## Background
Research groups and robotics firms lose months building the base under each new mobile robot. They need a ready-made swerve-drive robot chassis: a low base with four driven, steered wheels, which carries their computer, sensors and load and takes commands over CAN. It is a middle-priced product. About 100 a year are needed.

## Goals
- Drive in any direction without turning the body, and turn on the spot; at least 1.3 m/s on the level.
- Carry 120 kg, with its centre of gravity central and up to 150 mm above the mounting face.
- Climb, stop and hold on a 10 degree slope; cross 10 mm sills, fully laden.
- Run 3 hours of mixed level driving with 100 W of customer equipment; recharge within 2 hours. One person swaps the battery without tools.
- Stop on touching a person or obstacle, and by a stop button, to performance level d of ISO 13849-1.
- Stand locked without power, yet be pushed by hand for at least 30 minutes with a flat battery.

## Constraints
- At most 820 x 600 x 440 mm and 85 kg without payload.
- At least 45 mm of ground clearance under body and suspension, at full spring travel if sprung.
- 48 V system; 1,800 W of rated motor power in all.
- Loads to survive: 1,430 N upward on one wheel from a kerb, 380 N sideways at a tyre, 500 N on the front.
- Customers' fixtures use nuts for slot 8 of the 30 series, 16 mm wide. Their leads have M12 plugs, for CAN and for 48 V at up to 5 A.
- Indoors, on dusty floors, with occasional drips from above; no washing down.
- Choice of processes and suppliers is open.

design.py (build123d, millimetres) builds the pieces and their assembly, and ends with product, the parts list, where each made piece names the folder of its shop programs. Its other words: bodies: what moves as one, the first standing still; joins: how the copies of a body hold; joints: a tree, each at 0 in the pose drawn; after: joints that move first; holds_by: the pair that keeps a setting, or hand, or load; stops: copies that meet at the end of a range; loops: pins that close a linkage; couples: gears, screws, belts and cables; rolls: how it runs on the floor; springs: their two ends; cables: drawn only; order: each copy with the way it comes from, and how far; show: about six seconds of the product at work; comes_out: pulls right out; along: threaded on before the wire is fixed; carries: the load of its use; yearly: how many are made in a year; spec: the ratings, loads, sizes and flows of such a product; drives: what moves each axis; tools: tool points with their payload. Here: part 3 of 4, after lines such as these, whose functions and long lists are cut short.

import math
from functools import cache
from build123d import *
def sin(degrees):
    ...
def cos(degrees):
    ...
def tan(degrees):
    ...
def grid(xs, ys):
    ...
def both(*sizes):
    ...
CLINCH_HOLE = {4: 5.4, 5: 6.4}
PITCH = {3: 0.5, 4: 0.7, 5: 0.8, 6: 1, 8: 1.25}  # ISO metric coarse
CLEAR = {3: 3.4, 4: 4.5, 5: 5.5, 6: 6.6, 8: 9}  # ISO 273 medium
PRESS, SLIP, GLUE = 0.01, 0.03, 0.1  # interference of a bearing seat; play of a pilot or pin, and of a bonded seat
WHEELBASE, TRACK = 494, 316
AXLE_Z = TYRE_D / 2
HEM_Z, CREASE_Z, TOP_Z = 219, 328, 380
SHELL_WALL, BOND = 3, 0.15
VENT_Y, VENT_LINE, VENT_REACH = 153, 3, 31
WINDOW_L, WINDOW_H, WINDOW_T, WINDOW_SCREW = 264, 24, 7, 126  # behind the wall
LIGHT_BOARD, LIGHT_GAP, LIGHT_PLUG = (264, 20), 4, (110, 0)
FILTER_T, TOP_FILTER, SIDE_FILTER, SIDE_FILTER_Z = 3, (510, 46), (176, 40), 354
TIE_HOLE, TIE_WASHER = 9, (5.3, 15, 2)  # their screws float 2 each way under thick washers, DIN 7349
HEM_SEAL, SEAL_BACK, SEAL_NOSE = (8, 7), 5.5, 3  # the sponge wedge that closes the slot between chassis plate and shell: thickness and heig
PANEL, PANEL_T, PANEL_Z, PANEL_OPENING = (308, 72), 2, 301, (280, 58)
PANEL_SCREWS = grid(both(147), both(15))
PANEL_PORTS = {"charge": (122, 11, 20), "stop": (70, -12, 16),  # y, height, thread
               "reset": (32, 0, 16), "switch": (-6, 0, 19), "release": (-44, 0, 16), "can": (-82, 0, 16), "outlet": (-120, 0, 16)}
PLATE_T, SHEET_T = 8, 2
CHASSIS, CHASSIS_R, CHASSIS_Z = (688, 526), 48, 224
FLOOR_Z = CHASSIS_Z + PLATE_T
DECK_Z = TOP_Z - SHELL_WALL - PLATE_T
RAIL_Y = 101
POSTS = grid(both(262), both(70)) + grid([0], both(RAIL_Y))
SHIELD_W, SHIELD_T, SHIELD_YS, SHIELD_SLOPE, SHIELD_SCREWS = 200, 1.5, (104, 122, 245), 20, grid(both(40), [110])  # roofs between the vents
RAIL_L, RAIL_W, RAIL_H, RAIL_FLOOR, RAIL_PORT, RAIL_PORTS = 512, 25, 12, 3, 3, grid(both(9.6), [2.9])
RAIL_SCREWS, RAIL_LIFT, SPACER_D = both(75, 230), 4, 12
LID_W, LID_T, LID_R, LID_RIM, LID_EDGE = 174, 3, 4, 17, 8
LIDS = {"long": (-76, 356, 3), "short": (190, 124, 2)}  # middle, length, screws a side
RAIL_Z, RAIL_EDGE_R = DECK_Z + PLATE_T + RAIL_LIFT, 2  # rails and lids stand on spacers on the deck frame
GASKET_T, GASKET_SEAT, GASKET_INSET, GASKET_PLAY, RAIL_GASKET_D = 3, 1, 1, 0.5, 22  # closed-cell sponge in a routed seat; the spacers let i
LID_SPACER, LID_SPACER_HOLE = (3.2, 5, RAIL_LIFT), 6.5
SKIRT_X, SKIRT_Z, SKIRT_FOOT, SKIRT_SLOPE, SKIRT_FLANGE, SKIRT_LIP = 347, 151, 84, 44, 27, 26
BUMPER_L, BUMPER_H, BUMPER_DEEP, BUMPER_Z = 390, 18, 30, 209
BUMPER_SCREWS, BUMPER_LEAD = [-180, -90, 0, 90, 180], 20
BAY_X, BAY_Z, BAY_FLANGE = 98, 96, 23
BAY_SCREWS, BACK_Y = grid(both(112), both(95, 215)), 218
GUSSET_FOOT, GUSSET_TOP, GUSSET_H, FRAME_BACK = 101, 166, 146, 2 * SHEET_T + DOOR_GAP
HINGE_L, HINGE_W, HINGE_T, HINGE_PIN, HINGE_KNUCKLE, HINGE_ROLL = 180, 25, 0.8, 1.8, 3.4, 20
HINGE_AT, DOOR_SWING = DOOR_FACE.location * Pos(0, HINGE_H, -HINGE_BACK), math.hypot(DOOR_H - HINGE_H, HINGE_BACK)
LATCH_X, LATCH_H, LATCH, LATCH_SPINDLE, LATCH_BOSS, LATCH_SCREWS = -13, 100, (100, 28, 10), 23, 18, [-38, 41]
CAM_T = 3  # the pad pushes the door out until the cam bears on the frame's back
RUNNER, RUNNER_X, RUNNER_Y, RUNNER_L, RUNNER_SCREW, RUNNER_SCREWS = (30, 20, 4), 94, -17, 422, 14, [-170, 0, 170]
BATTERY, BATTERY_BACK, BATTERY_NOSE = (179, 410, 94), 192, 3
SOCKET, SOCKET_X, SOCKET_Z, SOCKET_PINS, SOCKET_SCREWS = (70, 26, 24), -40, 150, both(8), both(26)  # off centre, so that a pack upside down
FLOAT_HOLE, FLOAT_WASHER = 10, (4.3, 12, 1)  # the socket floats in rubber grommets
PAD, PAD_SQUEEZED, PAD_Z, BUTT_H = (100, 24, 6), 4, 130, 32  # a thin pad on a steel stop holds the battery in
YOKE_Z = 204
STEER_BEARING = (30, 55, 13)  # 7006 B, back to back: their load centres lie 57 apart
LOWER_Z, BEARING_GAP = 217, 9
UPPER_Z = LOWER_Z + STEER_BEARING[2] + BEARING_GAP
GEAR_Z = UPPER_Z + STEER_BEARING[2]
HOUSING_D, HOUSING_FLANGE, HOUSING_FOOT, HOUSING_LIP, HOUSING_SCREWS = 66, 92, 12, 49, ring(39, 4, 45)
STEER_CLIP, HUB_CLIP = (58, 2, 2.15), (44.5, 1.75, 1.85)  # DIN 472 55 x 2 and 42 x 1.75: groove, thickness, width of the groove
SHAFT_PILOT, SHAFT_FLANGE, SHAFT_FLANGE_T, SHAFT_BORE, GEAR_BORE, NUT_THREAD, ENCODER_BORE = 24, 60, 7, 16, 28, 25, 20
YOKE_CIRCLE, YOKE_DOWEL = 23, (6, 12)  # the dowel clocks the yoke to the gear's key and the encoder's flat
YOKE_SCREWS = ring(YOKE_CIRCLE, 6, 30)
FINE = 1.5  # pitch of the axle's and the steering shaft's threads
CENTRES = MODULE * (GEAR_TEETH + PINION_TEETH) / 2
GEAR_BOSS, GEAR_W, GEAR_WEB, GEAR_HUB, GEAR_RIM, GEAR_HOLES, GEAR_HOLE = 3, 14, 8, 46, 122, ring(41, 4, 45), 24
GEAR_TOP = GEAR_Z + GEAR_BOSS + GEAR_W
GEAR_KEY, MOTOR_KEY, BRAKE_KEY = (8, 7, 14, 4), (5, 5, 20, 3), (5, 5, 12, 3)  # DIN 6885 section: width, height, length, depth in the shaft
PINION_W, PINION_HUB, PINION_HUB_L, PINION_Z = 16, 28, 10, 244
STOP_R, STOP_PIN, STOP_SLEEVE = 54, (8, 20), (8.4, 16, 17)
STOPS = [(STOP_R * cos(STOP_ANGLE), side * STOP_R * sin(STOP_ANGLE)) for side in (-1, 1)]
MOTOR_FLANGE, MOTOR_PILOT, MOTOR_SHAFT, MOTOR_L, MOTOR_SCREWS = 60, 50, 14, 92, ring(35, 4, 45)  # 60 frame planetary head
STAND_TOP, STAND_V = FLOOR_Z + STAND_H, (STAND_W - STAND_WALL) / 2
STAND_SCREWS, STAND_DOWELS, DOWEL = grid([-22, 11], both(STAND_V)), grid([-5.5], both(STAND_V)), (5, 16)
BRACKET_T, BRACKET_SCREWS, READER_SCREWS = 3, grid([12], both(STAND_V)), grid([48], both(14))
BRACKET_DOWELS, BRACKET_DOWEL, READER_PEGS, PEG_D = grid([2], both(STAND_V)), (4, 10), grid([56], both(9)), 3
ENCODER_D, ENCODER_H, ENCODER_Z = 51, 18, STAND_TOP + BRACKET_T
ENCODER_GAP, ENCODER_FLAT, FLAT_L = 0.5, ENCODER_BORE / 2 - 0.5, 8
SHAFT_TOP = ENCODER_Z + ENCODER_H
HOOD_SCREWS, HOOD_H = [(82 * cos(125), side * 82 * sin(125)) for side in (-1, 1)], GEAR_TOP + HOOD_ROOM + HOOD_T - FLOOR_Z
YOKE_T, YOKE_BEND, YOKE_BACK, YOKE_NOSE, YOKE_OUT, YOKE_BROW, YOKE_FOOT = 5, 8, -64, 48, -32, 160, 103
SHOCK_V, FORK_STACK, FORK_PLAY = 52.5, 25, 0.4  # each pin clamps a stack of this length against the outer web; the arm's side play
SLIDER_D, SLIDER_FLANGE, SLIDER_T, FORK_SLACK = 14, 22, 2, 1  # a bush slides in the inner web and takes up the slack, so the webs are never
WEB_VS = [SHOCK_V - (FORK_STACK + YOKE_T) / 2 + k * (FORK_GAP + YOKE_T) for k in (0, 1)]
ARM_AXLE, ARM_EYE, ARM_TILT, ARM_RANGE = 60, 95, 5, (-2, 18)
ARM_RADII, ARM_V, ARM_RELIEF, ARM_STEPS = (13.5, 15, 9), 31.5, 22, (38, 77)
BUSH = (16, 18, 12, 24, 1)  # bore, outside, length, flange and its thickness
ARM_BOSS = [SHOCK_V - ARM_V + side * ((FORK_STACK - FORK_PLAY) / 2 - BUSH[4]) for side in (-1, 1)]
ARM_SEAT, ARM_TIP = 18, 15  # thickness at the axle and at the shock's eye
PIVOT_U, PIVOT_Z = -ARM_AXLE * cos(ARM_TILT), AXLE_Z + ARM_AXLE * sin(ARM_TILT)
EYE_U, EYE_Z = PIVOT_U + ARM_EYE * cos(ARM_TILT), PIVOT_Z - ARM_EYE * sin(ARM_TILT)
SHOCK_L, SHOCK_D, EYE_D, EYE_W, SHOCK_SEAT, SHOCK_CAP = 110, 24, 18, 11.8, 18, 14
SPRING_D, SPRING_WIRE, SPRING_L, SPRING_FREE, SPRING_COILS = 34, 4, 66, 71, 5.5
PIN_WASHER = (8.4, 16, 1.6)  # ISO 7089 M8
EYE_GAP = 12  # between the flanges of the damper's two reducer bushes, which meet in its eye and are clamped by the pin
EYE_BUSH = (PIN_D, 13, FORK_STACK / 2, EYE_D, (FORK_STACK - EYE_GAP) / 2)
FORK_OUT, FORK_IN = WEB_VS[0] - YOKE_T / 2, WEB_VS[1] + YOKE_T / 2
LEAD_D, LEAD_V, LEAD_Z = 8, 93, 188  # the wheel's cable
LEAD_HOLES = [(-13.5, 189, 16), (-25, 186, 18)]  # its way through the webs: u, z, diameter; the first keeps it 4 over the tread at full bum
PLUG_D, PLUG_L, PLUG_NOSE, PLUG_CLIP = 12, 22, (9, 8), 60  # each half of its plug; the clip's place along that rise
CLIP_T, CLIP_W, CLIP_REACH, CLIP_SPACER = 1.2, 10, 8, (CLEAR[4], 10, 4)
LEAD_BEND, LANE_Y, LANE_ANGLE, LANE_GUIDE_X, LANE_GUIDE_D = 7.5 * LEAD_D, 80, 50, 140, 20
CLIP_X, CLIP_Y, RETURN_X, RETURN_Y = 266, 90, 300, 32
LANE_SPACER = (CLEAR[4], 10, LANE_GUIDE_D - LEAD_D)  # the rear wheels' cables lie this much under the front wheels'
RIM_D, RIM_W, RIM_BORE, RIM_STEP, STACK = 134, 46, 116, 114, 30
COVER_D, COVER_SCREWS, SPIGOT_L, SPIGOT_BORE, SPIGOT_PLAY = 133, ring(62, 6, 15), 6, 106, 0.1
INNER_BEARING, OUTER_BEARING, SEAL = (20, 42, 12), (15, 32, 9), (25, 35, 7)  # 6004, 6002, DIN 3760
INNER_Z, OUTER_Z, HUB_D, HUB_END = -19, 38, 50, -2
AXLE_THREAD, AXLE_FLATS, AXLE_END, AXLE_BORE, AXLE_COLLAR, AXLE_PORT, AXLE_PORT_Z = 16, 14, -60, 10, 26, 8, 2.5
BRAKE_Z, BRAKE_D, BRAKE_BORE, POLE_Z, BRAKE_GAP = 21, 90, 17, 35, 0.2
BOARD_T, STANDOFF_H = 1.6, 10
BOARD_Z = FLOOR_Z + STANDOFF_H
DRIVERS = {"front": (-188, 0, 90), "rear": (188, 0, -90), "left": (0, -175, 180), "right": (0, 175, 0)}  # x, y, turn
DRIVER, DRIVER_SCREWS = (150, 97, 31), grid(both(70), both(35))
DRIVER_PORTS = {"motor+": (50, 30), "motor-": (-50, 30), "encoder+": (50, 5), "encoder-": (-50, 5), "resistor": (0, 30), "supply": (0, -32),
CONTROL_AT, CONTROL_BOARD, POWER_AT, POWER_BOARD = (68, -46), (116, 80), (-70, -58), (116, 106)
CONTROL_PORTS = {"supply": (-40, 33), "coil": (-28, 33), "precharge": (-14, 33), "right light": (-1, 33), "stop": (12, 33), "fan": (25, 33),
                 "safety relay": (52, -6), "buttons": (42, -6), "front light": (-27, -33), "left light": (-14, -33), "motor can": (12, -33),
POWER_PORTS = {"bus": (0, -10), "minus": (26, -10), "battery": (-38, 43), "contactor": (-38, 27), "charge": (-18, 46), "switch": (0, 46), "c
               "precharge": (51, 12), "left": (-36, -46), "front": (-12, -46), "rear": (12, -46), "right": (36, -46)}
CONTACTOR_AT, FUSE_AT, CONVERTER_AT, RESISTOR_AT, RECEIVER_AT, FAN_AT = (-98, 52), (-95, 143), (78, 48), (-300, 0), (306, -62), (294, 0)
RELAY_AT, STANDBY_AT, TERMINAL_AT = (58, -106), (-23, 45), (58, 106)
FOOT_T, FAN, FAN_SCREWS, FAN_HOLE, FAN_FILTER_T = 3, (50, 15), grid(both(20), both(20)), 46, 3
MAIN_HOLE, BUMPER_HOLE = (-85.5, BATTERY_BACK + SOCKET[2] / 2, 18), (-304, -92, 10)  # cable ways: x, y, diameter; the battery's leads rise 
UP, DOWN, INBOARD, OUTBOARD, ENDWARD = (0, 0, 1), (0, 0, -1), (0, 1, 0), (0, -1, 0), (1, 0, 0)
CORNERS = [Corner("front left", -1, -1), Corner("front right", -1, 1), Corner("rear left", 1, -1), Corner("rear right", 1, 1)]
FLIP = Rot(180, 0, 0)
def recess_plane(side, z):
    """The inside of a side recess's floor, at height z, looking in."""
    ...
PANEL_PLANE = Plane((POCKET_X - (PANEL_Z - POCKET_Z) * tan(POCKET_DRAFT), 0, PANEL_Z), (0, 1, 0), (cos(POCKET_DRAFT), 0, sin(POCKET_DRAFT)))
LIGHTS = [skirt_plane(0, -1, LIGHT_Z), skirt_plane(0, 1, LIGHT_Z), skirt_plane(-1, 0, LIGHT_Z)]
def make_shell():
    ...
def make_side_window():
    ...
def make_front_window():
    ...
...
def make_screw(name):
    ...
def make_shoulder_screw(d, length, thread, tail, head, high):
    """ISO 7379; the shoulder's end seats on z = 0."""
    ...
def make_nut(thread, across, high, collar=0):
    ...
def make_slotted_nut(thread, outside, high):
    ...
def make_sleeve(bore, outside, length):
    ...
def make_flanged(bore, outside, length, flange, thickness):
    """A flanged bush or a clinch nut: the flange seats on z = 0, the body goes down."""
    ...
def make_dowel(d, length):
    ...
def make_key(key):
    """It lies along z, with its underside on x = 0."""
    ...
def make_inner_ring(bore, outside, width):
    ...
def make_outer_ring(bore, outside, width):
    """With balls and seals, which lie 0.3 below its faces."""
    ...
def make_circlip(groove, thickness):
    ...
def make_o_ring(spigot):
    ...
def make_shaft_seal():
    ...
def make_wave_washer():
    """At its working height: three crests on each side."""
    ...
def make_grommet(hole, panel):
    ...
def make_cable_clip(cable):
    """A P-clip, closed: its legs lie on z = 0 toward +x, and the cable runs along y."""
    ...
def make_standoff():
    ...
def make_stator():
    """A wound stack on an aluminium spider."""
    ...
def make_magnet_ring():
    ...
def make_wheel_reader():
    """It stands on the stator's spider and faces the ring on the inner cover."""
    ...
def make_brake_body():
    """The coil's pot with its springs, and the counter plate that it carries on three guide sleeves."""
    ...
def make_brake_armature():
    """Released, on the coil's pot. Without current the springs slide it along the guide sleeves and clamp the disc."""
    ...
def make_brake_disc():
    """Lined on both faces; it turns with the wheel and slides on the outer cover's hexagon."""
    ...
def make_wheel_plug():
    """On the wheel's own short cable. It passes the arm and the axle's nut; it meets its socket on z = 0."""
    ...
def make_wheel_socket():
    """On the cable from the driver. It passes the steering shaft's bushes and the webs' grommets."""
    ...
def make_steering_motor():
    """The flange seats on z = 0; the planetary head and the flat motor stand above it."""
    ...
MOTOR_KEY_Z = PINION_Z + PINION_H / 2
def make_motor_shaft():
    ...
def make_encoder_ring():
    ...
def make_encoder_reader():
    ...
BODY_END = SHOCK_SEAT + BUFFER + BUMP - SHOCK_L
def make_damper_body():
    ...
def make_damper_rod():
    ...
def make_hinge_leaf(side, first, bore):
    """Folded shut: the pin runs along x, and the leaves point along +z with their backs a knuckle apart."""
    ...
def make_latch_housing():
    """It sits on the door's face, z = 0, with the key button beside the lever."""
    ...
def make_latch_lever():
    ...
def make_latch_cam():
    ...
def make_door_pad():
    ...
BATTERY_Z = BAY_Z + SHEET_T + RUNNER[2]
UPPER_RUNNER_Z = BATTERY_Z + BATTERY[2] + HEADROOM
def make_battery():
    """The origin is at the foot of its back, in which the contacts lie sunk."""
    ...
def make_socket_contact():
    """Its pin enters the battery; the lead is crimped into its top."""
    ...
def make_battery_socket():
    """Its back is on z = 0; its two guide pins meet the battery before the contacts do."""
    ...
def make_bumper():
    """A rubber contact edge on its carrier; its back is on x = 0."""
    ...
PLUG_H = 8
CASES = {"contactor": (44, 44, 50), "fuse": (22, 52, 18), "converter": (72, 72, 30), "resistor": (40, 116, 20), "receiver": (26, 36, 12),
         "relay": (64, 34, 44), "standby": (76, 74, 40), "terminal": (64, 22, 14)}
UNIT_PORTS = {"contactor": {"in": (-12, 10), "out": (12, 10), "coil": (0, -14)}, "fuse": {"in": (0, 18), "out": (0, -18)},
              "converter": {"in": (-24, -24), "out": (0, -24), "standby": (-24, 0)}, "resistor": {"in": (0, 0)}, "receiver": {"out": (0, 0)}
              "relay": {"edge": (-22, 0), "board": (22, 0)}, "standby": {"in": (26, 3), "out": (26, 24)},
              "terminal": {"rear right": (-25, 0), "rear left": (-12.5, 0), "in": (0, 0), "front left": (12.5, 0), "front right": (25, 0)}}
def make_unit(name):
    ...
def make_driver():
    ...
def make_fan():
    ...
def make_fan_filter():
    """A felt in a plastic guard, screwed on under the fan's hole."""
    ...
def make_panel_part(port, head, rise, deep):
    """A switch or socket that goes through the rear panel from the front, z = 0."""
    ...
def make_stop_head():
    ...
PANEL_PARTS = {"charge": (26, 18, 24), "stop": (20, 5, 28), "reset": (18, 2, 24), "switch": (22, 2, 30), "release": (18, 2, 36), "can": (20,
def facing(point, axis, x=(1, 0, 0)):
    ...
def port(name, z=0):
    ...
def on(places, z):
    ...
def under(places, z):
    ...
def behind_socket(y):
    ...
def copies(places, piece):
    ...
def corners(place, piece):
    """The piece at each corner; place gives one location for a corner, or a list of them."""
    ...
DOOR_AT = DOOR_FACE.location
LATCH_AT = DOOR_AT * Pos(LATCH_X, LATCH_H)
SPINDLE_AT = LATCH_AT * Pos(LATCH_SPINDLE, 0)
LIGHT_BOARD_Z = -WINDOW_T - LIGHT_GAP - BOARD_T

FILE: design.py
ARM_WAY = (cos(ARM_TILT), 0, -sin(ARM_TILT))
SPRING_Z = EYE_Z + SHOCK_SEAT
ENDS = [Rot(0, 0, 180), Rot(0, 0, 0)]
WASHER = (4.3, 9, 0.8)  # ISO 7089 M4
CLIP_Z = {-1: DECK_Z, 1: DECK_Z - LANE_SPACER[2]}  # for the cables of the front and of the rear wheels
LOW_CLIPS, HIGH_CLIPS = under(CLIP_TAPS[:2], CLIP_Z[1]), under(CLIP_TAPS[2:] + GUIDE_TAPS, CLIP_Z[-1])
FLOAT_SPACER, RUNNER_SPACER = (4.2, FLOAT_HOLE - 4, SHEET_T + 4), (CLEAR[4], 10, CHASSIS_Z - UPPER_RUNNER_Z - RUNNER[2])

if __name__ == "__main__":
    assembly = Compound(children=[
        Pos(0, 0, CHASSIS_Z) * make_chassis_plate(),  # Chassis plate-1
        Pos(0, 0, CHASSIS_Z + (PLATE_T - HEM_SEAL[1]) / 2) * make_hem_seal(),  # Hem seal-1
        *copies(on(POSTS, FLOOR_Z), make_post()),  # Post
        *copies(under(POSTS, CHASSIS_Z), make_screw("Post screw")),  # Post screw
        Pos(0, 0, DECK_Z) * make_deck_frame(),  # Deck frame-1
        *copies(on(POSTS, DECK_Z + PLATE_T), make_screw("Deck frame screw")),  # Deck frame screw
        *corners(lambda c: facing((-c.end * CLIP_X, c.side * CLIP_Y, CLIP_Z[c.end]), DOWN, (0, c.side, 0)), make_cable_clip(LEAD_D)),  # Cable clip
        *corners(lambda c: facing((c.end * LANE_GUIDE_X, c.side * LANE_Y, DECK_Z), DOWN, (0, c.side, 0)), make_cable_clip(LANE_GUIDE_D)),  # Lane guide
        *copies(under(CLIP_TAPS[:2], DECK_Z), make_sleeve(*LANE_SPACER)),  # Lane spacer
        *copies([at * Pos(0, 0, 2 * CLIP_T) for at in LOW_CLIPS + HIGH_CLIPS], make_sleeve(*WASHER)),  # Clip washer
        *copies([at * Pos(0, 0, 2 * CLIP_T + WASHER[2]) for at in HIGH_CLIPS], make_screw("Clip screw")),  # Clip screw
        *copies([at * Pos(0, 0, 2 * CLIP_T + WASHER[2]) for at in LOW_CLIPS], make_screw("Long clip screw")),  # Long clip screw
        *copies([end * Pos(0, 0, DECK_Z) for end in ENDS], make_drip_shield()),  # Drip shield
        *copies(under(SHIELD_TAPS, DECK_Z - SHIELD_T), make_screw("Shield screw")),  # Shield screw
        ENDS[0] * Pos(SKIRT_X, 0, CHASSIS_Z) * make_front_skirt(),  # Front skirt-1
        ENDS[1] * Pos(SKIRT_X, 0, CHASSIS_Z) * make_rear_skirt(),  # Rear skirt-1
        *copies(under(SKIRT_SPOTS, CHASSIS_Z - SHEET_T), make_screw("Skirt screw")),  # Skirt screw
        ENDS[0] * Pos(SKIRT_X, 0, BUMPER_Z) * make_bumper(),  # Bumper-1
        *copies([facing((SHEET_T - SKIRT_X, y, BUMPER_Z - 1), (1, 0, 0), (0, 1, 0)) for y in BUMPER_SCREWS], make_screw("Bumper screw")),  # Bumper screw

        Pos(0, 0, 0) * make_shell(),  # Shell-1
        *copies([plane.location for plane in LIGHTS[:2]], make_side_window()),  # Side window
        LIGHTS[2].location * make_front_window(),  # Front window-1
        *copies([plane.location * Pos(x, 0, -WINDOW_T - LIGHT_GAP) for plane in LIGHTS for x in both(WINDOW_SCREW)], make_sleeve(3.2, 6, LIGHT_GAP)),  # Light spacer
        *copies([plane.location * Pos(0, 0, LIGHT_BOARD_Z) for plane in LIGHTS], make_light_board()),  # Light board
        *copies([plane.location * Pos(x, 0, LIGHT_BOARD_Z) * FLIP for plane in LIGHTS for x in both(WINDOW_SCREW)], make_screw("Light screw")),  # Light screw
        *copies(under(grid([0], both(VENT_Y + VENT_REACH / 2)), TOP_Z - SHELL_WALL), make_top_filter()),  # Top filter
        *copies([recess_plane(side, SIDE_FILTER_Z).location for side in (-1, 1)], make_side_filter()),  # Side filter
        *copies([Pos(x, y, FLOOR_Z) * Rot(0, 0, 180 * (y < 0)) for x, y in TIES], make_shell_bracket()),  # Shell bracket
        *copies(on(TIES, FLOOR_Z + SHEET_T), make_flanged(5, CLINCH_HOLE[5], 2.9, 8.7, 2)),  # Bracket nut
        *copies(under(TIES, CHASSIS_Z), make_sleeve(*TIE_WASHER)),  # Shell washer
        *copies(under(TIES, CHASSIS_Z - TIE_WASHER[2]), make_screw("Shell screw")),  # Shell screw
        PANEL_PLANE.location * make_rear_panel(),  # Rear panel-1
        *copies([PANEL_PLANE.location * at for at in on(PANEL_SCREWS, PANEL_T)], make_screw("Panel screw")),  # Panel screw
        *copies([PANEL_PLANE.location * at for at in under(PANEL_SCREWS, -SHELL_WALL)], make_sleeve(*WASHER)),  # Panel washer
        *copies([PANEL_PLANE.location * at for at in under(PANEL_SCREWS, -SHELL_WALL - WASHER[2])], make_nut(4, 7, 3.2, 1.8)),  # Panel nut
        port("stop") * make_panel_part("stop", *PANEL_PARTS["stop"]),  # Stop button-1
        port("stop", PANEL_PARTS["stop"][1]) * make_stop_head(),  # Stop button head-1
        port("switch") * make_panel_part("switch", *PANEL_PARTS["switch"]),  # Main switch-1
        port("reset") * make_panel_part("reset", *PANEL_PARTS["reset"]),  # Reset button-1
        port("release") * make_panel_part("release", *PANEL_PARTS["release"]),  # Brake release button-1
        port("charge") * make_panel_part("charge", *PANEL_PARTS["charge"]),  # Charging socket-1
        port("can") * make_panel_part("can", *PANEL_PARTS["can"]),  # CAN socket-1
        port("outlet") * make_panel_part("outlet", *PANEL_PARTS["outlet"]),  # Power outlet-1
        *copies([port(name, -PANEL_T) * FLIP for name in ("can", "outlet")], make_nut(16, 19, 2.8)),  # Socket nut
        port("stop", -PANEL_T) * FLIP * make_nut(16, 19, 2.5),  # Stop button nut-1
        *copies([port(name, -PANEL_T) * FLIP for name in ("reset", "release")], make_nut(16, 19, 2.5)),  # Button nut
        port("switch", -PANEL_T) * FLIP * make_nut(19, 22, 2.5),  # Switch nut-1
        port("charge", -PANEL_T) * FLIP * make_nut(20, 24, 3),  # Charging socket nut-1
        Pos(0, 0, TOP_Z - GASKET_SEAT) * make_long_gasket(),  # Long gasket-1
        Pos(0, 0, TOP_Z - GASKET_SEAT) * make_short_gasket(),  # Short gasket-1
        *copies(on(DECK_TAPS[3], DECK_Z + PLATE_T), make_sleeve(*LID_SPACER)),  # Deck panel spacer
        Pos(LIDS["long"][0], 0, RAIL_Z) * make_long_deck_panel(),  # Long deck panel-1
        Pos(LIDS["short"][0], 0, RAIL_Z) * make_short_deck_panel(),  # Short deck panel-1
        *copies(on(DECK_TAPS[3], RAIL_Z + LID_T), make_screw("Deck panel screw")),  # Deck panel screw
        *copies(on(DECK_TAPS[4], TOP_Z - GASKET_SEAT), make_sleeve(SPACER_D, RAIL_GASKET_D, GASKET_T)),  # Rail gasket
        *copies(on(DECK_TAPS[4], DECK_Z + PLATE_T), make_sleeve(CLEAR[4], SPACER_D, RAIL_LIFT)),  # Rail spacer
        *copies(on(grid([0], both(RAIL_Y)), RAIL_Z), make_rail()),  # Rail
        *copies(on(DECK_TAPS[4], RAIL_Z + RAIL_FLOOR), make_screw("Rail screw")),  # Rail screw

        Pos(0, 0, BAY_Z) * make_bay_tub(),  # Bay tub-1
        DOOR_AT * make_bay_frame(),  # Bay frame-1
        Rot(0, 0, 180) * DOOR_AT * Pos(0, 0, -FRAME_BACK) * make_bay_side(),  # Bay side-1
        Pos(0, BACK_Y + SHEET_T, BAY_Z) * make_bay_back(),  # Bay back-1
        *copies(under(BAY_SCREWS, CHASSIS_Z - SHEET_T), make_screw("Bay screw")),  # Bay screw
        *copies([facing((side * RUNNER_X, RUNNER_Y, z), (0, up * side, 0), (-side, 0, 0)) for up, z in ((1, BATTERY_Z - RUNNER[2]), (-1, UPPER_RUNNER_Z + RUNNER[2])) for side in (-1, 1)], make_battery_runner()),  # Battery runner
        *copies(on(RUNNER_SPOTS, UPPER_RUNNER_Z + RUNNER[2]), make_sleeve(*RUNNER_SPACER)),  # Runner spacer
        *copies(under(RUNNER_SPOTS, UPPER_RUNNER_Z), make_screw("Upper runner screw")),  # Upper runner screw
        *copies(on(RUNNER_SPOTS, BATTERY_Z), make_screw("Runner screw")),  # Runner screw
        *copies(under(RUNNER_SPOTS, BAY_Z), make_flanged(4, CLINCH_HOLE[4], 2.9, 7.9, 2)),  # Runner nut
        facing((SOCKET_X, BATTERY_BACK + SOCKET[2], SOCKET_Z), (0, -1, 0)) * make_battery_socket(),  # Battery socket-1
        *copies([facing((SOCKET_X + x, BATTERY_BACK, SOCKET_Z), (0, -1, 0)) for x in SOCKET_PINS], make_socket_contact()),  # Socket contact
        *copies(behind_socket(BACK_Y), make_grommet(FLOAT_HOLE, SHEET_T)),  # Socket grommet
        *copies(behind_socket(BATTERY_BACK + SOCKET[2]), make_sleeve(*FLOAT_SPACER)),  # Socket spacer
        *copies(behind_socket(BATTERY_BACK + SOCKET[2] + FLOAT_SPACER[2]), make_sleeve(*FLOAT_WASHER)),  # Socket washer
        *copies(behind_socket(BATTERY_BACK + SOCKET[2] + FLOAT_SPACER[2] + FLOAT_WASHER[2]), make_screw("Socket screw")),  # Socket screw
        Pos(0, BATTERY_BACK, BATTERY_Z) * make_battery(),  # Battery-1
        HINGE_AT * make_hinge_leaf(1, 1, HINGE_PIN),  # Fixed leaf-1
        HINGE_AT * make_hinge_leaf(-1, 0, HINGE_PIN + 2 * SLIP),  # Moving leaf-1
        HINGE_AT * facing((-HINGE_L / 2, 0, 0), (1, 0, 0), UP) * make_dowel(HINGE_PIN, HINGE_L),  # Hinge pin-1
        DOOR_AT * make_door(),  # Door-1
        Pos(0, BUTT_Y, PAD_Z) * make_battery_stop(),  # Battery stop-1
        facing((0, BUTT_Y, PAD_Z), (0, 1, 0)) * make_door_pad(),  # Door pad-1

        LATCH_AT * make_latch_housing(),  # Latch housing-1
        *copies([LATCH_AT * at for at in under(grid(LATCH_SCREWS, [0]), -SHEET_T)], make_screw("Latch screw")),  # Latch screw
        SPINDLE_AT * make_latch_lever(),  # Latch lever-1
        SPINDLE_AT * Pos(0, 0, -FRAME_BACK) * make_latch_cam(),  # Latch cam-1
        SPINDLE_AT * Pos(0, 0, -FRAME_BACK - CAM_T) * FLIP * make_screw("Cam screw"),  # Cam screw-1

        *copies([Pos(x, y, FLOOR_Z) * Rot(0, 0, turn) for x, y, turn in DRIVERS.values()], make_driver()),  # Servo driver
        Pos(*CONTACTOR_AT, FLOOR_Z) * make_unit("contactor"),  # Contactor-1
        Pos(*FUSE_AT, FLOOR_Z) * make_unit("fuse"),  # Main fuse-1
        Pos(*CONVERTER_AT, FLOOR_Z) * make_unit("converter"),  # Converter-1
        Pos(*RESISTOR_AT, FLOOR_Z) * make_unit("resistor"),  # Braking resistor-1
        Pos(*RECEIVER_AT, FLOOR_Z) * make_unit("receiver"),  # Radio receiver-1
        Pos(*RELAY_AT, FLOOR_Z) * make_unit("relay"),  # Safety relay-1
        Pos(*STANDBY_AT, FLOOR_Z) * make_unit("standby"),  # Standby battery-1
        Pos(*TERMINAL_AT, FLOOR_Z) * make_unit("terminal"),  # Brake terminal-1
        *copies(on(UNIT_SCREWS, FLOOR_Z + FOOT_T), make_screw("Unit screw")),  # Unit screw
        Pos(*FAN_AT, FLOOR_Z) * make_fan(),  # Fan-1
        *copies(on(around(FAN_AT, FAN_SCREWS), FLOOR_Z + FAN[1]), make_screw("Fan screw")),  # Fan screw
        Pos(*FAN_AT, CHASSIS_Z) * FLIP * make_fan_filter(),  # Fan filter-1
        *copies(under(around(FAN_AT, FAN_SCREWS), CHASSIS_Z - FAN_FILTER_T), make_nut(4, 7, 3.2)),  # Fan nut
        *copies(on(STANDOFFS, FLOOR_Z), make_standoff()),  # Standoff
        Pos(*CONTROL_AT, BOARD_Z) * make_control_board(),  # Control board-1
        Pos(*POWER_AT, BOARD_Z) * make_power_board(),  # Power board-1
        *copies(on(STANDOFFS, BOARD_Z + BOARD_T), make_screw("Board screw")),  # Board screw
        Pos(*MAIN_HOLE[:2], CHASSIS_Z) * make_grommet(MAIN_HOLE[2], PLATE_T),  # Main grommet-1
        Pos(*BUMPER_HOLE[:2], CHASSIS_Z) * make_grommet(BUMPER_HOLE[2], PLATE_T),  # Bumper grommet-1

        *corners(lambda c: c.at(0, 0, CHASSIS_Z), make_bearing_housing()),  # Bearing housing
        *copies(on(at_corners(HOUSING_SCREWS), FLOOR_Z), make_screw("Housing screw")),  # Housing screw
        *corners(lambda c: [c.at(0, 0, LOWER_Z), c.at(0, 0, UPPER_Z)], make_outer_ring(*STEER_BEARING)),  # Steering bearing outer ring
        *corners(lambda c: [c.at(0, 0, LOWER_Z), c.at(0, 0, UPPER_Z)], make_inner_ring(*STEER_BEARING)),  # Steering bearing inner ring
        *corners(lambda c: c.at(0, 0, UPPER_Z - BEARING_GAP), make_bearing_spacer()),  # Bearing spacer
        *corners(lambda c: c.at(0, 0, UPPER_Z - BEARING_GAP), make_outer_spacer()),  # Outer spacer
        *corners(lambda c: c.at(0, 0, LOWER_Z - STEER_CLIP[1]), make_circlip(*STEER_CLIP[:2])),  # Steering circlip
        *corners(lambda c: c.at(0, 0, YOKE_Z), make_steering_shaft()),  # Steering shaft
        *corners(lambda c: [c.at(0, 0, YOKE_Z + z, way) for (_, z, _), way in zip(SHAFT_INSIDE, (UP, DOWN))], make_flanged(SHAFT_BORE - 2, SHAFT_BORE - GLUE, 12, 19, 1)),  # Shaft bush
        *corners(lambda c: c.at(GEAR_BORE / 2 - GEAR_KEY[3], 0, GEAR_KEY_Z), make_key(GEAR_KEY)),  # Gear key
        *corners(lambda c: c.at(0, 0, GEAR_Z), make_steering_gear()),  # Steering gear
        *corners(lambda c: c.at(STOP_R, 0, GEAR_Z + GEAR_BOSS + GEAR_WEB - STOP_PIN[1]), make_dowel(*STOP_PIN)),  # Stop pin
        *copies(on(at_corners(STOPS), FLOOR_Z), make_sleeve(*STOP_SLEEVE)),  # Stop sleeve
        *copies(on(at_corners(STOPS), FLOOR_Z + STOP_SLEEVE[2]), make_screw("Stop screw")),  # Stop screw
        *corners(lambda c: c.at(0, 0, GEAR_TOP), make_slotted_nut(NUT_THREAD, 38, 7)),  # Shaft nut
        *corners(lambda c: c.at(0, 0, FLOOR_Z), make_gear_hood()),  # Gear hood
        *copies(on(at_corners(HOOD_SCREWS), FLOOR_Z + FOOT_T), make_screw("Hood screw")),  # Hood screw
        *corners(lambda c: c.at(-CENTRES, 0, FLOOR_Z), make_motor_stand()),  # Motor stand
        *copies(on(at_corners(STAND_DOWELS, -CENTRES), FLOOR_Z - DOWEL[1] / 2), make_dowel(*DOWEL)),  # Stand dowel
        *copies(under(at_corners(STAND_SCREWS, -CENTRES), CHASSIS_Z), make_screw("Stand screw")),  # Stand screw
        *corners(lambda c: c.at(-CENTRES, 0, STAND_TOP), make_steering_motor()),  # Steering motor
        *copies(on(at_corners(MOTOR_SCREWS, -CENTRES), STAND_TOP + 8), make_screw("Motor screw")),  # Motor screw
        *corners(lambda c: c.pinion(STAND_TOP), make_motor_shaft()),  # Motor shaft
        *corners(lambda c: c.pinion(MOTOR_KEY_Z) * Pos(MOTOR_SHAFT / 2 - MOTOR_KEY[3], 0), make_key(MOTOR_KEY)),  # Motor key
        *corners(lambda c: c.pinion(PINION_Z), make_pinion()),  # Pinion
        *corners(lambda c: c.pinion(PINION_Z + PINION_HUB_L / 2) * facing((0, MOTOR_SHAFT / 2 + 6, 0), (0, 1, 0)), make_screw("Pinion set screw")),  # Pinion set screw
        *corners(lambda c: c.at(-CENTRES, 0, STAND_TOP), make_encoder_bracket()),  # Encoder bracket
        *copies(on(at_corners(BRACKET_DOWELS, -CENTRES), ENCODER_Z - BRACKET_DOWEL[1]), make_dowel(*BRACKET_DOWEL)),  # Bracket dowel
        *copies(on(at_corners(BRACKET_SCREWS, -CENTRES), ENCODER_Z), make_screw("Bracket screw")),  # Bracket screw
        *corners(lambda c: c.at(-CENTRES, 0, ENCODER_Z), make_encoder_reader()),  # Encoder reader
        *copies(on(at_corners(READER_SCREWS, -CENTRES), ENCODER_Z + 10), make_screw("Reader screw")),  # Reader screw
        *corners(lambda c: c.at(0, 0, ENCODER_Z), make_encoder_ring()),  # Encoder ring
        *corners(lambda c: c.at(ENCODER_FLAT + 6, 0, SHAFT_TOP - 4, ENDWARD, UP), make_screw("Encoder set screw")),  # Encoder set screw

        *copies([c.at(0, 0, YOKE_Z) for c in CORNERS if c.end == c.side], make_left_yoke()),  # Left yoke
        *copies([c.at(0, 0, YOKE_Z) for c in CORNERS if c.end != c.side], make_right_yoke()),  # Right yoke
        *corners(lambda c: c.at(0, WEB_VS[0], 0), make_yoke_web()),  # Yoke web
        *corners(lambda c: c.at(0, WEB_VS[1], 0), make_inner_web()),  # Inner web
        *corners(lambda c: c.at(YOKE_CIRCLE, 0, YOKE_Z - YOKE_T), make_dowel(*YOKE_DOWEL)),  # Yoke dowel
        *copies(under(at_corners(YOKE_SCREWS), YOKE_Z - YOKE_T), make_screw("Yoke screw")),  # Yoke screw
        *corners(lambda c: c.at(LEAD_HOLES[0][0], FORK_OUT, LEAD_HOLES[0][1], INBOARD), make_grommet(LEAD_HOLES[0][2], YOKE_T)),  # Outer grommet
        *corners(lambda c: c.at(LEAD_HOLES[1][0], FORK_IN, LEAD_HOLES[1][1], OUTBOARD), make_grommet(LEAD_HOLES[1][2], YOKE_T)),  # Web grommet
        *corners(lambda c: c.rise(PLUG_CLIP - PLUG_L / 2), make_wheel_plug()),  # Wheel plug
        *corners(lambda c: c.rise(PLUG_CLIP - PLUG_L / 2), make_wheel_socket()),  # Wheel socket
        *corners(lambda c: c.rise(*PLUG_SCREW, FORK_IN, INBOARD), make_sleeve(*CLIP_SPACER)),  # Plug clip spacer
        *corners(lambda c: c.rise(PLUG_CLIP, 0, FORK_IN + CLIP_SPACER[2], INBOARD), make_cable_clip(PLUG_D)),  # Plug clip
        *corners(lambda c: c.rise(*PLUG_SCREW, FORK_IN + CLIP_SPACER[2] + 2 * CLIP_T, INBOARD), make_sleeve(*WASHER)),  # Plug clip washer
        *corners(lambda c: c.rise(*PLUG_SCREW, FORK_IN + CLIP_SPACER[2] + 2 * CLIP_T + WASHER[2], INBOARD), make_screw("Plug clip screw")),  # Plug clip screw
        *corners(lambda c: c.at(PIVOT_U, ARM_V, PIVOT_Z, INBOARD, ARM_WAY), make_swing_arm()),  # Swing arm
        *corners(lambda c: [c.at(PIVOT_U, ARM_V + z, PIVOT_Z, way) for z, way in zip(ARM_BOSS, (OUTBOARD, INBOARD))], make_flanged(*BUSH)),  # Pivot bush
        *corners(lambda c: c.at(PIVOT_U, FORK_OUT + YOKE_T, PIVOT_Z, INBOARD), make_pivot_sleeve()),  # Pivot sleeve
        *corners(lambda c: [c.at(EYE_U, SHOCK_V + side * EYE_GAP / 2, EYE_Z + SHOCK_L, way) for side, way in ((-1, OUTBOARD), (1, INBOARD))], make_flanged(*EYE_BUSH)),  # Eye bush
        *corners(lambda c: [c.at(u, FORK_OUT, z, INBOARD) for u, z in WEB_PINS], make_pivot_pin()),  # Pivot pin
        *corners(lambda c: [c.at(u, SHOCK_V + FORK_STACK / 2, z, INBOARD) for u, z in WEB_PINS], make_fork_bush()),  # Fork bush
        *corners(lambda c: [c.at(u, FORK_IN + FORK_SLACK, z, INBOARD) for u, z in WEB_PINS], make_sleeve(*PIN_WASHER)),  # Pivot washer
        *corners(lambda c: [c.at(u, FORK_IN + FORK_SLACK + PIN_WASHER[2], z, INBOARD) for u, z in WEB_PINS], make_nut(8, 13, 6.8, 2.4)),  # Pivot nut
        *corners(lambda c: c.at(EYE_U, SHOCK_V, EYE_Z + SHOCK_L), make_damper_body()),  # Damper body
        *corners(lambda c: c.at(EYE_U, SHOCK_V, EYE_Z), make_damper_rod()),  # Damper rod
        *corners(lambda c: c.at(EYE_U, SHOCK_V, SPRING_Z), make_spring()),  # Spring
        *corners(lambda c: c.at(EYE_U, SHOCK_V, SPRING_Z + SPRING_L), make_slotted_nut(SHOCK_D, SPRING_D + 1, 5)),  # Preload nut
        *corners(lambda c: c.at(EYE_U, ARM_V + ARM_TIP, EYE_Z, INBOARD), make_shoulder_screw(8, 12, 6, 11, 13, 5.5)),  # Eye screw

        *corners(lambda c: c.axle(), make_axle()),  # Axle
        *corners(lambda c: c.at(0, ARM_V + ARM_SEAT, AXLE_Z, INBOARD), make_nut(AXLE_THREAD, 24, 8)),  # Axle nut
        *corners(lambda c: c.axle(AXLE_END) * FLIP, make_flanged(LEAD_D, AXLE_BORE + 0.4, 20, 13, 2)),  # Cable seal
        *corners(lambda c: [c.axle(AXLE_PORT_Z) * Rot(0, turn, 0) * Pos(0, 0, AXLE_COLLAR / 2) for turn in (90, -90)], make_flanged(AXLE_PORT - 1.6, AXLE_PORT - GLUE, 8, 10, 1)),  # Port bush
        *corners(lambda c: c.axle(-ARM_V), make_sleeve(INNER_BEARING[0], SEAL[0], ARM_V + INNER_Z)),  # Seal sleeve
        *corners(lambda c: c.axle(), make_stator()),  # Stator
        *corners(lambda c: c.axle(), make_wheel_reader()),  # Wheel encoder reader
        *corners(lambda c: c.axle(BRAKE_KEY_Z) * Pos(BRAKE_BORE / 2 - BRAKE_KEY[3], 0), make_key(BRAKE_KEY)),  # Brake key
        *corners(lambda c: c.axle(), make_brake_body()),  # Brake body
        *corners(lambda c: c.axle(INNER_Z), make_inner_ring(*INNER_BEARING)),  # Inboard bearing inner ring
        *corners(lambda c: c.axle(INNER_Z), make_outer_ring(*INNER_BEARING)),  # Inboard bearing outer ring
        *corners(lambda c: c.axle(OUTER_Z), make_inner_ring(*OUTER_BEARING)),  # Outboard bearing inner ring
        *corners(lambda c: c.axle(OUTER_Z), make_outer_ring(*OUTER_BEARING)),  # Outboard bearing outer ring
        *corners(lambda c: c.axle(BRAKE_END), make_wave_washer()),  # Wave washer
        *corners(lambda c: c.wheel(-FACE), make_shaft_seal()),  # Shaft seal
        *corners(lambda c: c.wheel(), make_rim()),  # Rim
        *corners(lambda c: c.wheel(), make_tyre()),  # Tyre
        *corners(lambda c: c.wheel(), make_magnet_ring()),  # Magnet ring
        *corners(lambda c: c.wheel(), make_inner_cover()),  # Inner cover
        *corners(lambda c: c.wheel(COLLAR_Z), make_circlip(*HUB_CLIP[:2])),  # Hub circlip
        *corners(lambda c: c.wheel(HUB_END - 5), make_sleeve(HUB_D + GLUE, HUB_D + 8, 5)),  # Wheel encoder ring
        *corners(lambda c: c.wheel(-GROOVE_Z), make_o_ring(RIM_STEP)),  # Inner O-ring
        *corners(lambda c: c.wheel(), make_outer_cover()),  # Outer cover
        *corners(lambda c: c.wheel(GROOVE_Z), make_o_ring(RIM_BORE)),  # Outer O-ring
        *corners(lambda c: c.axle(), make_brake_armature()),  # Brake armature
        *corners(lambda c: c.wheel(), make_brake_disc()),  # Brake disc
        *corners(lambda c: [c.wheel() * at for at in under(COVER_SCREWS, -FACE) + on(COVER_SCREWS, FACE)], make_screw("Cover screw")),  # Cover screw
    ])


# ================================================================ product
def named(piece, count, first=0):
    return [f"{piece}-{first + k + 1}" for k in range(count)]


def made(name, material, finish, **more):
    return {name: {"folder": name.lower().replace(" ", "_"), "material": material, "finish": finish, **more}}


def bought(name, what, material=None, finish=None, grams=None, threads=(), **more):
    facts = {"material": material, "finish": finish, "grams": grams, "threads": list(threads), **more}
    return {name: {"bought": what, **{key: value for key, value in facts.items() if value}}}


def thread(d, start, end, male=False, pitch=None):
    return {"male": male, "d": d, "pitch": pitch or PITCH[d], "from": list(start), "to": list(end)}


def upright(d, places, z0, z1, **more):
    return [thread(d, (x, y, z0), (x, y, z1), **more) for x, y in places]


AXIS = [(0, 0)]
PLATE, ALLOY, STEEL, SHEET, GEAR_STEEL, YOKE_STEEL = "aluminium 5052-H32", "aluminium 6061-T6", "mild steel S235", "steel DC01", "alloy steel 42CrMo4", "structural steel S355"
GREY, BLACK, ANODISED, DARK, CYAN = "#c9c9cb paint", "#232325 paint", "black anodised", "#1c1c1e plastic", "#10f0f5 plastic"
HUB_MOTOR = "frameless outer-rotor hub motor 48 V 350 W, 8 N m"
STEERING_MOTOR = "servo motor 48 V 100 W, 0.32 N m, IP65, with 16:1 planetary gearbox"
BATTERY_SOCKET, WHEEL_PLUG = "blind-mate battery plug 2 poles 120 A, with guide pins", "sealed and keyed hub motor connector 12 mm, 3 x 25 A and 6 x 2 A, on its cable"
ANGULAR_BEARING = "angular contact ball bearing 7006 B-2RS 30 x 55 x 13, for mounting in pairs"
BRAKE, DAMPER = "spring-applied disc brake for a hub motor, 90 across, bore 17, 24 V 11 W, 10 N m", "coil-over damper 110 mm between eyes, with bump and rebound stops"
RING_ENCODER, WHEEL_ENCODER = "absolute magnetic ring encoder 5 V, IP67, bore 20", "absolute magnetic ring encoder 5 V, 14 bits, RS-485"
HINGE, LATCH_UNIT, STOP_BUTTON = "loose-pin piano hinge 25 x 0.8, 180 long, steel, undrilled", "quarter-turn lever latch with key", "emergency stop switch for a 16 hole, latching 30 mushroom, 2 NC, 5 A"

PIECES = {
    **made("Shell", "ABS", GREY), **made("Side window", "acrylic", CYAN), **made("Front window", "acrylic", CYAN),
    **made("Top filter", "foam", "black foam"), **made("Side filter", "foam", "black foam"), **made("Shell bracket", SHEET, "zinc steel"),
    **made("Rear panel", PLATE, BLACK), **made("Long deck panel", PLATE, GREY), **made("Short deck panel", PLATE, GREY),
    **made("Long gasket", "foam", "black foam"), **made("Short gasket", "foam", "black foam"),
    **made("Rail", "aluminium 6063-T6", "aluminium"), **made("Deck frame", ALLOY, "aluminium"), **made("Post", ALLOY, "aluminium"),
    **made("Chassis plate", ALLOY, ANODISED), **made("Front skirt", SHEET, BLACK), **made("Rear skirt", SHEET, BLACK),
    **made("Bay tub", SHEET, BLACK), **made("Bay frame", SHEET, BLACK), **made("Bay side", SHEET, BLACK), **made("Bay back", SHEET, BLACK), **made("Door", SHEET, "#38383a paint"),
    **made("Battery runner", "acetal (POM)", "white plastic"), **made("Battery stop", SHEET, "#38383a paint"), **made("Drip shield", PLATE, "aluminium"),
    **made("Bearing housing", ALLOY, ANODISED), **made("Bearing spacer", "steel C45", "steel"), **made("Outer spacer", "steel C45", "steel"),
    **made("Steering shaft", "steel C45", "blackened steel"), **made("Steering gear", GEAR_STEEL, "steel"), **made("Pinion", GEAR_STEEL, "steel"),
    **made("Motor stand", ALLOY, "aluminium"), **made("Encoder bracket", SHEET, "zinc steel"), **made("Gear hood", "ABS", DARK),
    **made("Left yoke", YOKE_STEEL, BLACK), **made("Right yoke", YOKE_STEEL, BLACK), **made("Yoke web", YOKE_STEEL, BLACK), **made("Inner web", YOKE_STEEL, BLACK),
    **made("Swing arm", "aluminium 7075-T6", ANODISED), **made("Pivot pin", GEAR_STEEL, "blackened steel"), **made("Pivot sleeve", GEAR_STEEL, "blackened steel"), **made("Spring", "spring steel", BLACK),
    **made("Fork bush", GEAR_STEEL, "blackened steel"),
    **made("Axle", GEAR_STEEL, "blackened steel"), **made("Rim", STEEL, "blackened steel"), **made("Tyre", "rubber NR", "black rubber"),
    **made("Inner cover", ALLOY, BLACK), **made("Outer cover", ALLOY, BLACK),
    **made("Control board", "FR4", "green plastic"), **made("Power board", "FR4", "green plastic"), **made("Light board", "FR4", "white plastic"),

    **{name: {"bought": f"{standard} M{d}x{length}"} for name, (standard, d, length) in SCREWS.items()},
    **{name: {"bought": f"{SCREWS[name][0]} M{SCREWS[name][1]}x{SCREWS[name][2]}", "finish": "blackened steel"} for name in ("Cover screw", "Skirt screw", "Bay screw", "Yoke screw")},
    **bought("Panel nut", "ISO10511 M4"), **bought("Pivot nut", "ISO7040 M8"), **bought("Axle nut", f"ISO4035 M{AXLE_THREAD}x{FINE}"), **bought("Fan nut", "ISO4032 M4"),
    **bought("Pivot washer", "ISO7089 M8"), **bought("Outer grommet", "rubber grommet for a 16 hole, 5 panel", "rubber EPDM", "black rubber", 1),
    **bought("Lane guide", "nylon P-clip 20 mm, 10 wide, M4, black", "PA6", DARK, 1.5, flexible=True), **bought("Lane spacer", "spacer 4.5 x 10 x 12", ALLOY, "aluminium", 2),
    **bought("Panel washer", "ISO7089 M4"), **bought("Clip washer", "ISO7089 M4"), **bought("Cable clip", "nylon P-clip 8 mm, 10 wide, M4, black", "PA6", DARK, 0.7, flexible=True),
    **bought("Plug clip", "nylon P-clip 12 mm, 10 wide, M4, black", "PA6", DARK, 1, flexible=True), **bought("Plug clip washer", "ISO7089 M4"), **bought("Plug clip spacer", "spacer 4.5 x 10 x 4", ALLOY, ANODISED, 0.7),
    **bought("Wheel plug", WHEEL_PLUG, "PA6", DARK, 6), **bought("Wheel socket", WHEEL_PLUG, "PA6", DARK, 5),
    **bought("Shell washer", "thick washer DIN 7349 M5, 15 x 2", STEEL, "zinc steel", 2.4), **bought("Socket washer", "large washer ISO 7093 M4, 12 x 1", STEEL, "zinc steel", 0.8),
    **bought("Socket spacer", "spacer 4.2 x 6 x 6", "brass C360", "brass", 0.7), **bought("Socket grommet", "rubber grommet for a 10 hole, 2 panel", "rubber EPDM", "black rubber", 0.5),
    **bought("Runner spacer", "spacer 4.5 x 10 x 23", ALLOY, "aluminium", 4), **bought("Hem seal", "self-adhesive EPDM sponge wedge profile 7 x 8", "foam", "black foam", 15),
    **bought("Deck panel spacer", "spacer 3.2 x 5 x 4", "brass C360", "nickel", 0.4), **bought("Rail gasket", "closed-cell EPDM sponge washer 12 x 22 x 3", "foam", "black foam", 0.1),
    **bought("Yoke dowel", "ISO2338 {}x{}".format(*YOKE_DOWEL)), **bought("Bracket dowel", "ISO2338 {}x{}".format(*BRACKET_DOWEL)),
    **bought("Bracket nut", "CLINCH M5"), **bought("Runner nut", "CLINCH M4", finish="blackened steel"), **bought("Cable seal", "rubber sealing sleeve for an 8 cable in a 10 bore", "rubber EPDM", "black rubber", 1),
    **bought("Port bush", "flanged cable sleeve 6.4 x 8 x 8", "PA6", DARK, 0.2), **bought("Shaft bush", "flanged cable sleeve 14 x 16 x 12", "PA6", DARK, 1),
    **bought("Stop pin", "hardened dowel pin 8 m6 x 20, steel, ISO 8734", "bearing steel 100Cr6", "steel", 8), **bought("Stand dowel", "ISO2338 {}x{}".format(*DOWEL)),
    **bought("Stop sleeve", "steel spacer 8.4 x 16 x 17", "steel C45", "zinc steel", 19), **bought("Seal sleeve", "hardened and ground inner ring IR 20 x 25 x 12.5", "bearing steel 100Cr6", "steel", 17),
    **bought("Eye bush", "reducer bush for a damper's eye, 10 x 13, for a fork 25 wide", "steel C45", "zinc steel", 11.5),
    **bought("Eye screw", "shoulder screw 8 x 12, M6, ISO 7379, 12.9", GEAR_STEEL, "blackened steel", 12, upright(6, AXIS, 0, -11, male=True)),
    **bought("Shaft nut", "slotted nut KM5, M25 x 1.5", "steel C45", "steel", 28, upright(NUT_THREAD, AXIS, 0, 7, pitch=FINE)),
    **{name: {"bought": f"hex lock nut M{d}x{pitch}", "material": "brass C360", "finish": "nickel", "grams": 3, "threads": upright(d, AXIS, 0, high, pitch=pitch)}
       for name, d, pitch, high in (("Socket nut", 16, 1.5, 2.8), ("Stop button nut", 16, 1, 2.5), ("Button nut", 16, 1, 2.5), ("Switch nut", 19, 1, 2.5), ("Charging socket nut", 20, 1.5, 3))},
    **bought("Gear key", "round-ended parallel key 8 x 7 x 14", "steel C45", "steel", 5), **bought("Motor key", "parallel key DIN 6885 A 5 x 5 x 20", "steel C45", "steel", 4),
    **bought("Brake key", "parallel key DIN 6885 A 5 x 5 x 12", "steel C45", "steel", 2),
    **bought("Steering circlip", "bore circlip DIN 472 55 x 2", "spring steel", "blackened steel", 8, flexible=True),
    **bought("Hub circlip", "bore circlip DIN 472 42 x 1.75", "spring steel", "blackened steel", 5, flexible=True),
    **bought("Steering bearing outer ring", ANGULAR_BEARING, "bearing steel 100Cr6", "steel", 80),
    **bought("Steering bearing inner ring", ANGULAR_BEARING, "bearing steel 100Cr6", "steel", 38),
    **bought("Inboard bearing outer ring", "BEARING 6004"), **bought("Inboard bearing inner ring", "BEARING 6004"),
    **bought("Outboard bearing outer ring", "BEARING 6002"), **bought("Outboard bearing inner ring", "BEARING 6002"),
    **bought("Wave washer", "wave spring washer 15 x 22 x 0.25, for 15 mm shaft, 35 N", "spring steel", "steel", 0.4, flexible=True),
    **bought("Shaft seal", "shaft seal DIN 3760 AS 25 x 35 x 7", "rubber NBR", "black rubber", 7),
    **bought("Inner O-ring", "ORING 110x2"), **bought("Outer O-ring", "ORING 112x2"),
    **bought("Pivot bush", "flanged composite bush 16 x 18 x 12, flange 24", "mild steel strip with sintered bronze and PTFE lining", "steel", 6.3),
    **bought("Rail spacer", "spacer 4.5 x 12 x 4", ALLOY, "aluminium", 1), **bought("Light spacer", "spacer 3.2 x 6 x 4", "PA6", "white plastic", 0.1),
    **bought("Standoff", "hexagon standoff M3 x 10, male and female", "brass C360", "brass", 2, upright(3, AXIS, 0, -6, male=True) + upright(3, AXIS, STANDOFF_H, STANDOFF_H - 7)),
    **bought("Main grommet", "rubber grommet for an 18 hole, 8 panel", "rubber EPDM", "black rubber", 2), **bought("Bumper grommet", "rubber grommet for a 10 hole, 8 panel", "rubber EPDM", "black rubber", 1),
    **bought("Web grommet", "rubber grommet for an 18 hole, 5 panel", "rubber EPDM", "black rubber", 1), **bought("Door pad", "self-adhesive EPDM foam pad 100 x 24 x 6", "foam", "black foam", 2),

    **bought("Stator", HUB_MOTOR, "electrical steel M400-50A", "copper", 1350), **bought("Magnet ring", HUB_MOTOR, STEEL, "nickel", 230),
    **bought("Brake body", BRAKE, STEEL, "zinc steel", 720), **bought("Brake armature", BRAKE, STEEL, "steel", 114), **bought("Brake disc", BRAKE, STEEL, "blackened steel", 45),
    **bought("Wheel encoder reader", WHEEL_ENCODER, "PBT-GF30", DARK, 4), **bought("Wheel encoder ring", WHEEL_ENCODER, "stainless steel 430", "steel", 20),
    **bought("Steering motor", STEERING_MOTOR, ALLOY, ANODISED, 1250), **bought("Motor shaft", STEERING_MOTOR, GEAR_STEEL, "steel", 95),
    **bought("Encoder reader", RING_ENCODER, "PBT-GF30", DARK, 12),
    **bought("Encoder ring", RING_ENCODER, ALLOY, "aluminium", 55, [thread(4, (ENCODER_BORE / 2, 0, ENCODER_H - 4), (16.5, 0, ENCODER_H - 4))]),
    **bought("Damper body", DAMPER, ALLOY, "aluminium", 70, upright(SHOCK_D, AXIS, -SHOCK_CAP, BODY_END, male=True, pitch=1)), **bought("Damper rod", DAMPER, "steel C45", "chrome", 65),
    **bought("Preload nut", "damper preload nut M24 x 1", ALLOY, ANODISED, 6, upright(SHOCK_D, AXIS, 0, 5, pitch=1)),
    **bought("Fixed leaf", f"five-knuckle leaf of a {HINGE}", STEEL, BLACK, 18), **bought("Moving leaf", f"four-knuckle leaf of a {HINGE}", STEEL, BLACK, 18),
    **bought("Hinge pin", "hinge wire 1.8 x 180", "stainless steel 304", "steel", 4),
    **bought("Latch housing", LATCH_UNIT, "zinc", "#b4b4b6 paint", 130, upright(4, grid(LATCH_SCREWS, [0]), 0, 7.5)),
    **bought("Latch lever", LATCH_UNIT, "zinc", "#c9c9cb paint", 35, upright(5, AXIS, -FRAME_BACK - CAM_T, 13 - FRAME_BACK - CAM_T)),
    **bought("Latch cam", "latch cam 28 long, square 7", STEEL, "zinc steel", 16),
    **bought("Bumper", "safety contact edge 390 long, 24 V, with 8k2 end resistor, on an aluminium carrier", "rubber EPDM", "#2a2a2c rubber", 260, [thread(4, (0, y, -1), (8, y, -1)) for y in BUMPER_SCREWS]),
    **bought("Battery", "LiFePO4 battery 48 V 20 Ah, 60 A, 120 A for 10 s, with protection board, grip and touch-proof socket", PLATE, BLACK, 10000),
    **bought("Battery socket", BATTERY_SOCKET, "PBT-GF30", DARK, 50, upright(4, grid(SOCKET_SCREWS, [0]), 0, 11)), **bought("Socket contact", BATTERY_SOCKET, "brass C360", "brass", 25),
    **bought("Servo driver", "two-channel CAN servo driver 48 V, 2 x 25 A peak, with safe torque off and chopper", ALLOY, ANODISED, 420),
    **bought("Contactor", "contactor 48 V 100 A, coil 24 V 4 W, with mirror contact", "PBT-GF30", DARK, 190), **bought("Main fuse", "slow fuse 58 V 60 A in its holder", "PA6-GF30", DARK, 40),
    **bought("Converter", "DC-DC converter 48 V to 24 V 10 A", ALLOY, "aluminium", 280), **bought("Braking resistor", "braking resistor 5 ohm 100 W", ALLOY, "aluminium", 180),
    **bought("Radio receiver", "radio receiver 2.4 GHz 5 V, S.BUS", "ABS", DARK, 15), **bought("Fan", "fan 50 x 15, 24 V 2 W", "PBT-GF30", DARK, 28),
    **bought("Safety relay", "safety relay for an 8k2 contact edge, 24 V 3 W, two monitored channels, category 3 PL d, 2 force-guided contacts 4 A, monitored manual reset", "PC", "#e0b818 plastic", 150),
    **bought("Standby battery", "LiFePO4 standby battery module 24 V 1.5 Ah, 3 A, with charger for 24 V, protection board, thermistor and fuse", "ABS V0", DARK, 400),
    **bought("Brake terminal", "plug-in distribution block 2 poles, 1 in and 4 out, 24 V 6 A, with varistor", "PA6", DARK, 30),
    **bought("Fan filter", "fan filter 50 x 50, felt in a plastic guard", "ABS", DARK, 6),
    **bought("Stop button head", STOP_BUTTON, "PC", "#c0281e plastic", 6),
    **{name: {"bought": what, "material": material, "finish": finish, "grams": grams, "threads": upright(PANEL_PORTS[where][2], AXIS, 0, -10, male=True, pitch=pitch)}
       for name, where, pitch, what, material, finish, grams in (
           ("Stop button", "stop", 1, STOP_BUTTON, "PA6", DARK, 10),
           ("Main switch", "switch", 1, "latching push switch 19 mm, 60 V 10 A", "stainless steel 304", "steel", 20),
           ("Reset button", "reset", 1, "sealed momentary push button 16 mm, 1 NO, 24 V 2 A", "stainless steel 304", "steel", 12),
           ("Brake release button", "release", 1, "sealed momentary push button 16 mm, 3 changeover contacts, 24 V 5 A", "PA6", DARK, 14),
           ("Charging socket", "charge", 1.5, "sealed round socket 20 mm, 2 female contacts, 60 V 20 A, with rubber cap", "zinc", DARK, 35),
           ("CAN socket", "can", 1.5, "sealed M12 panel socket, A-coded, 4 female contacts, 4 A", "brass C360", "nickel", 21),
           ("Power outlet", "outlet", 1.5, "sealed M12 panel socket, T-coded, 4 female contacts, 63 V 12 A", "brass C360", "nickel", 21))},
}


def put(*names, way=UP, travel=60, **more):
    return {"put": [copy for name in names for copy in ([name] if isinstance(name, str) else name)], "from": list(way), "travel": travel, **more}


def group(name, *steps):
    return {"group": name, "steps": list(steps)}


def wire(d, *points, finish="black rubber", radii=()):
    """A cable along straight runs, bent at these radii and then at three diameters; a point may name its body first."""
    bodies = [point[0] if len(point) == 2 else "frame" for point in points]
    spots = [Vector(point[1] if len(point) == 2 else point) for point in points]
    ways = [(b - a).normalized() for a, b in zip(spots, spots[1:])]
    through = [(bodies[0], spots[0], ways[0])]
    for body, spot, before, after, radius in zip(bodies[1:], spots[1:], ways, ways[1:], [*radii, *[3.2 * d] * len(points)]):
        reach = radius * tan(before.get_angle(after) / 2)
        through += [(body, spot - before * reach, before), (body, spot + after * reach, after)] if reach > 0.1 else [(body, spot, after)]
    through.append((bodies[-1], spots[-1], ways[-1]))
    return {"d": d, "finish": finish, "through": [[body, [round(v, 2) for v in spot], [round(v, 3) for v in way]] for body, spot, way in through]}


def over(level, start, *between, end=None):
    """Up from one terminal, across at this height over the chassis plate, and down to the other."""
    return [start, *[(x, y, FLOOR_Z + level) for x, y, *_ in (start, *between, end)], end]


def driver_port(driver, name):
    x, y, turn = DRIVERS[driver]
    return (*around((x, y), [DRIVER_PORTS[name]], turn)[0], FLOOR_Z + DRIVER[2] + PLUG_H)

def unit_port(unit, name):
    (x, y), = around(UNITS[unit], [UNIT_PORTS[unit][name]])
    return x, y, FLOOR_Z + CASES[unit][2] + PLUG_H


def control_port(name):
    return (*around(CONTROL_AT, [CONTROL_PORTS[name]])[0], BOARD_Z + BOARD_T)


def power_port(name):
    return (*around(POWER_AT, [POWER_PORTS[name]])[0], BOARD_Z + BOARD_T)


def inward(place, *between, end, rise=0):
    """From the back of something in the shell's wall, across the robot, and down to a terminal."""
    start, clear = place.position, (place * Pos(0, 0, -16)).position
    return [tuple(start), tuple(clear), *[(x, y, clear.Z + rise) for x, y, *_ in (*between, end)], end]


def panel_back(name, y=0, z=0):
    return port(name, -PANEL_PARTS[name][2]) * Pos(y, z)


def battery_lead(pin, level, side):
    """From its contact across behind the pack, in an S that lets the socket float, to its place in the grommet."""
    x, y, hole = SOCKET_X + SOCKET_PINS[pin], MAIN_HOLE[1], MAIN_HOLE[0] + side * 3.2
    return [(x, y, SOCKET_Z + SOCKET[1] / 2), (x, y, level), (hole, y, level)]


def light_plug(k):
    return LIGHTS[k].location * Pos(*LIGHT_PLUG, LIGHT_BOARD_Z)


LANE = [(WHEELBASE / 2, TRACK / 2), (WHEELBASE / 2 - (TRACK / 2 - LANE_Y) / tan(LANE_ANGLE), LANE_Y), (-LANE_GUIDE_X - CLIP_W, LANE_Y),
        (CLIP_W - CLIP_X, CLIP_Y), (-RETURN_X, CLIP_Y), (-RETURN_X, RETURN_Y)]  # x toward the wheel's own end
BRAKE_WAYS = {"front left": (60, (140, 60)), "front right": (62,), "rear left": (108, (-70, 20)), "rear right": (113, (20, 80))}  # height over the chassis plate, and corners
BODIES, JOINS, JOINTS, STOPS_AT, LOOPS, COUPLES, SPRINGS, DRIVES, CORNER_CABLES, CORNER_STEPS = {"frame": ["Chassis plate-1"]}, [], [], [], [], [], [], [], [], []
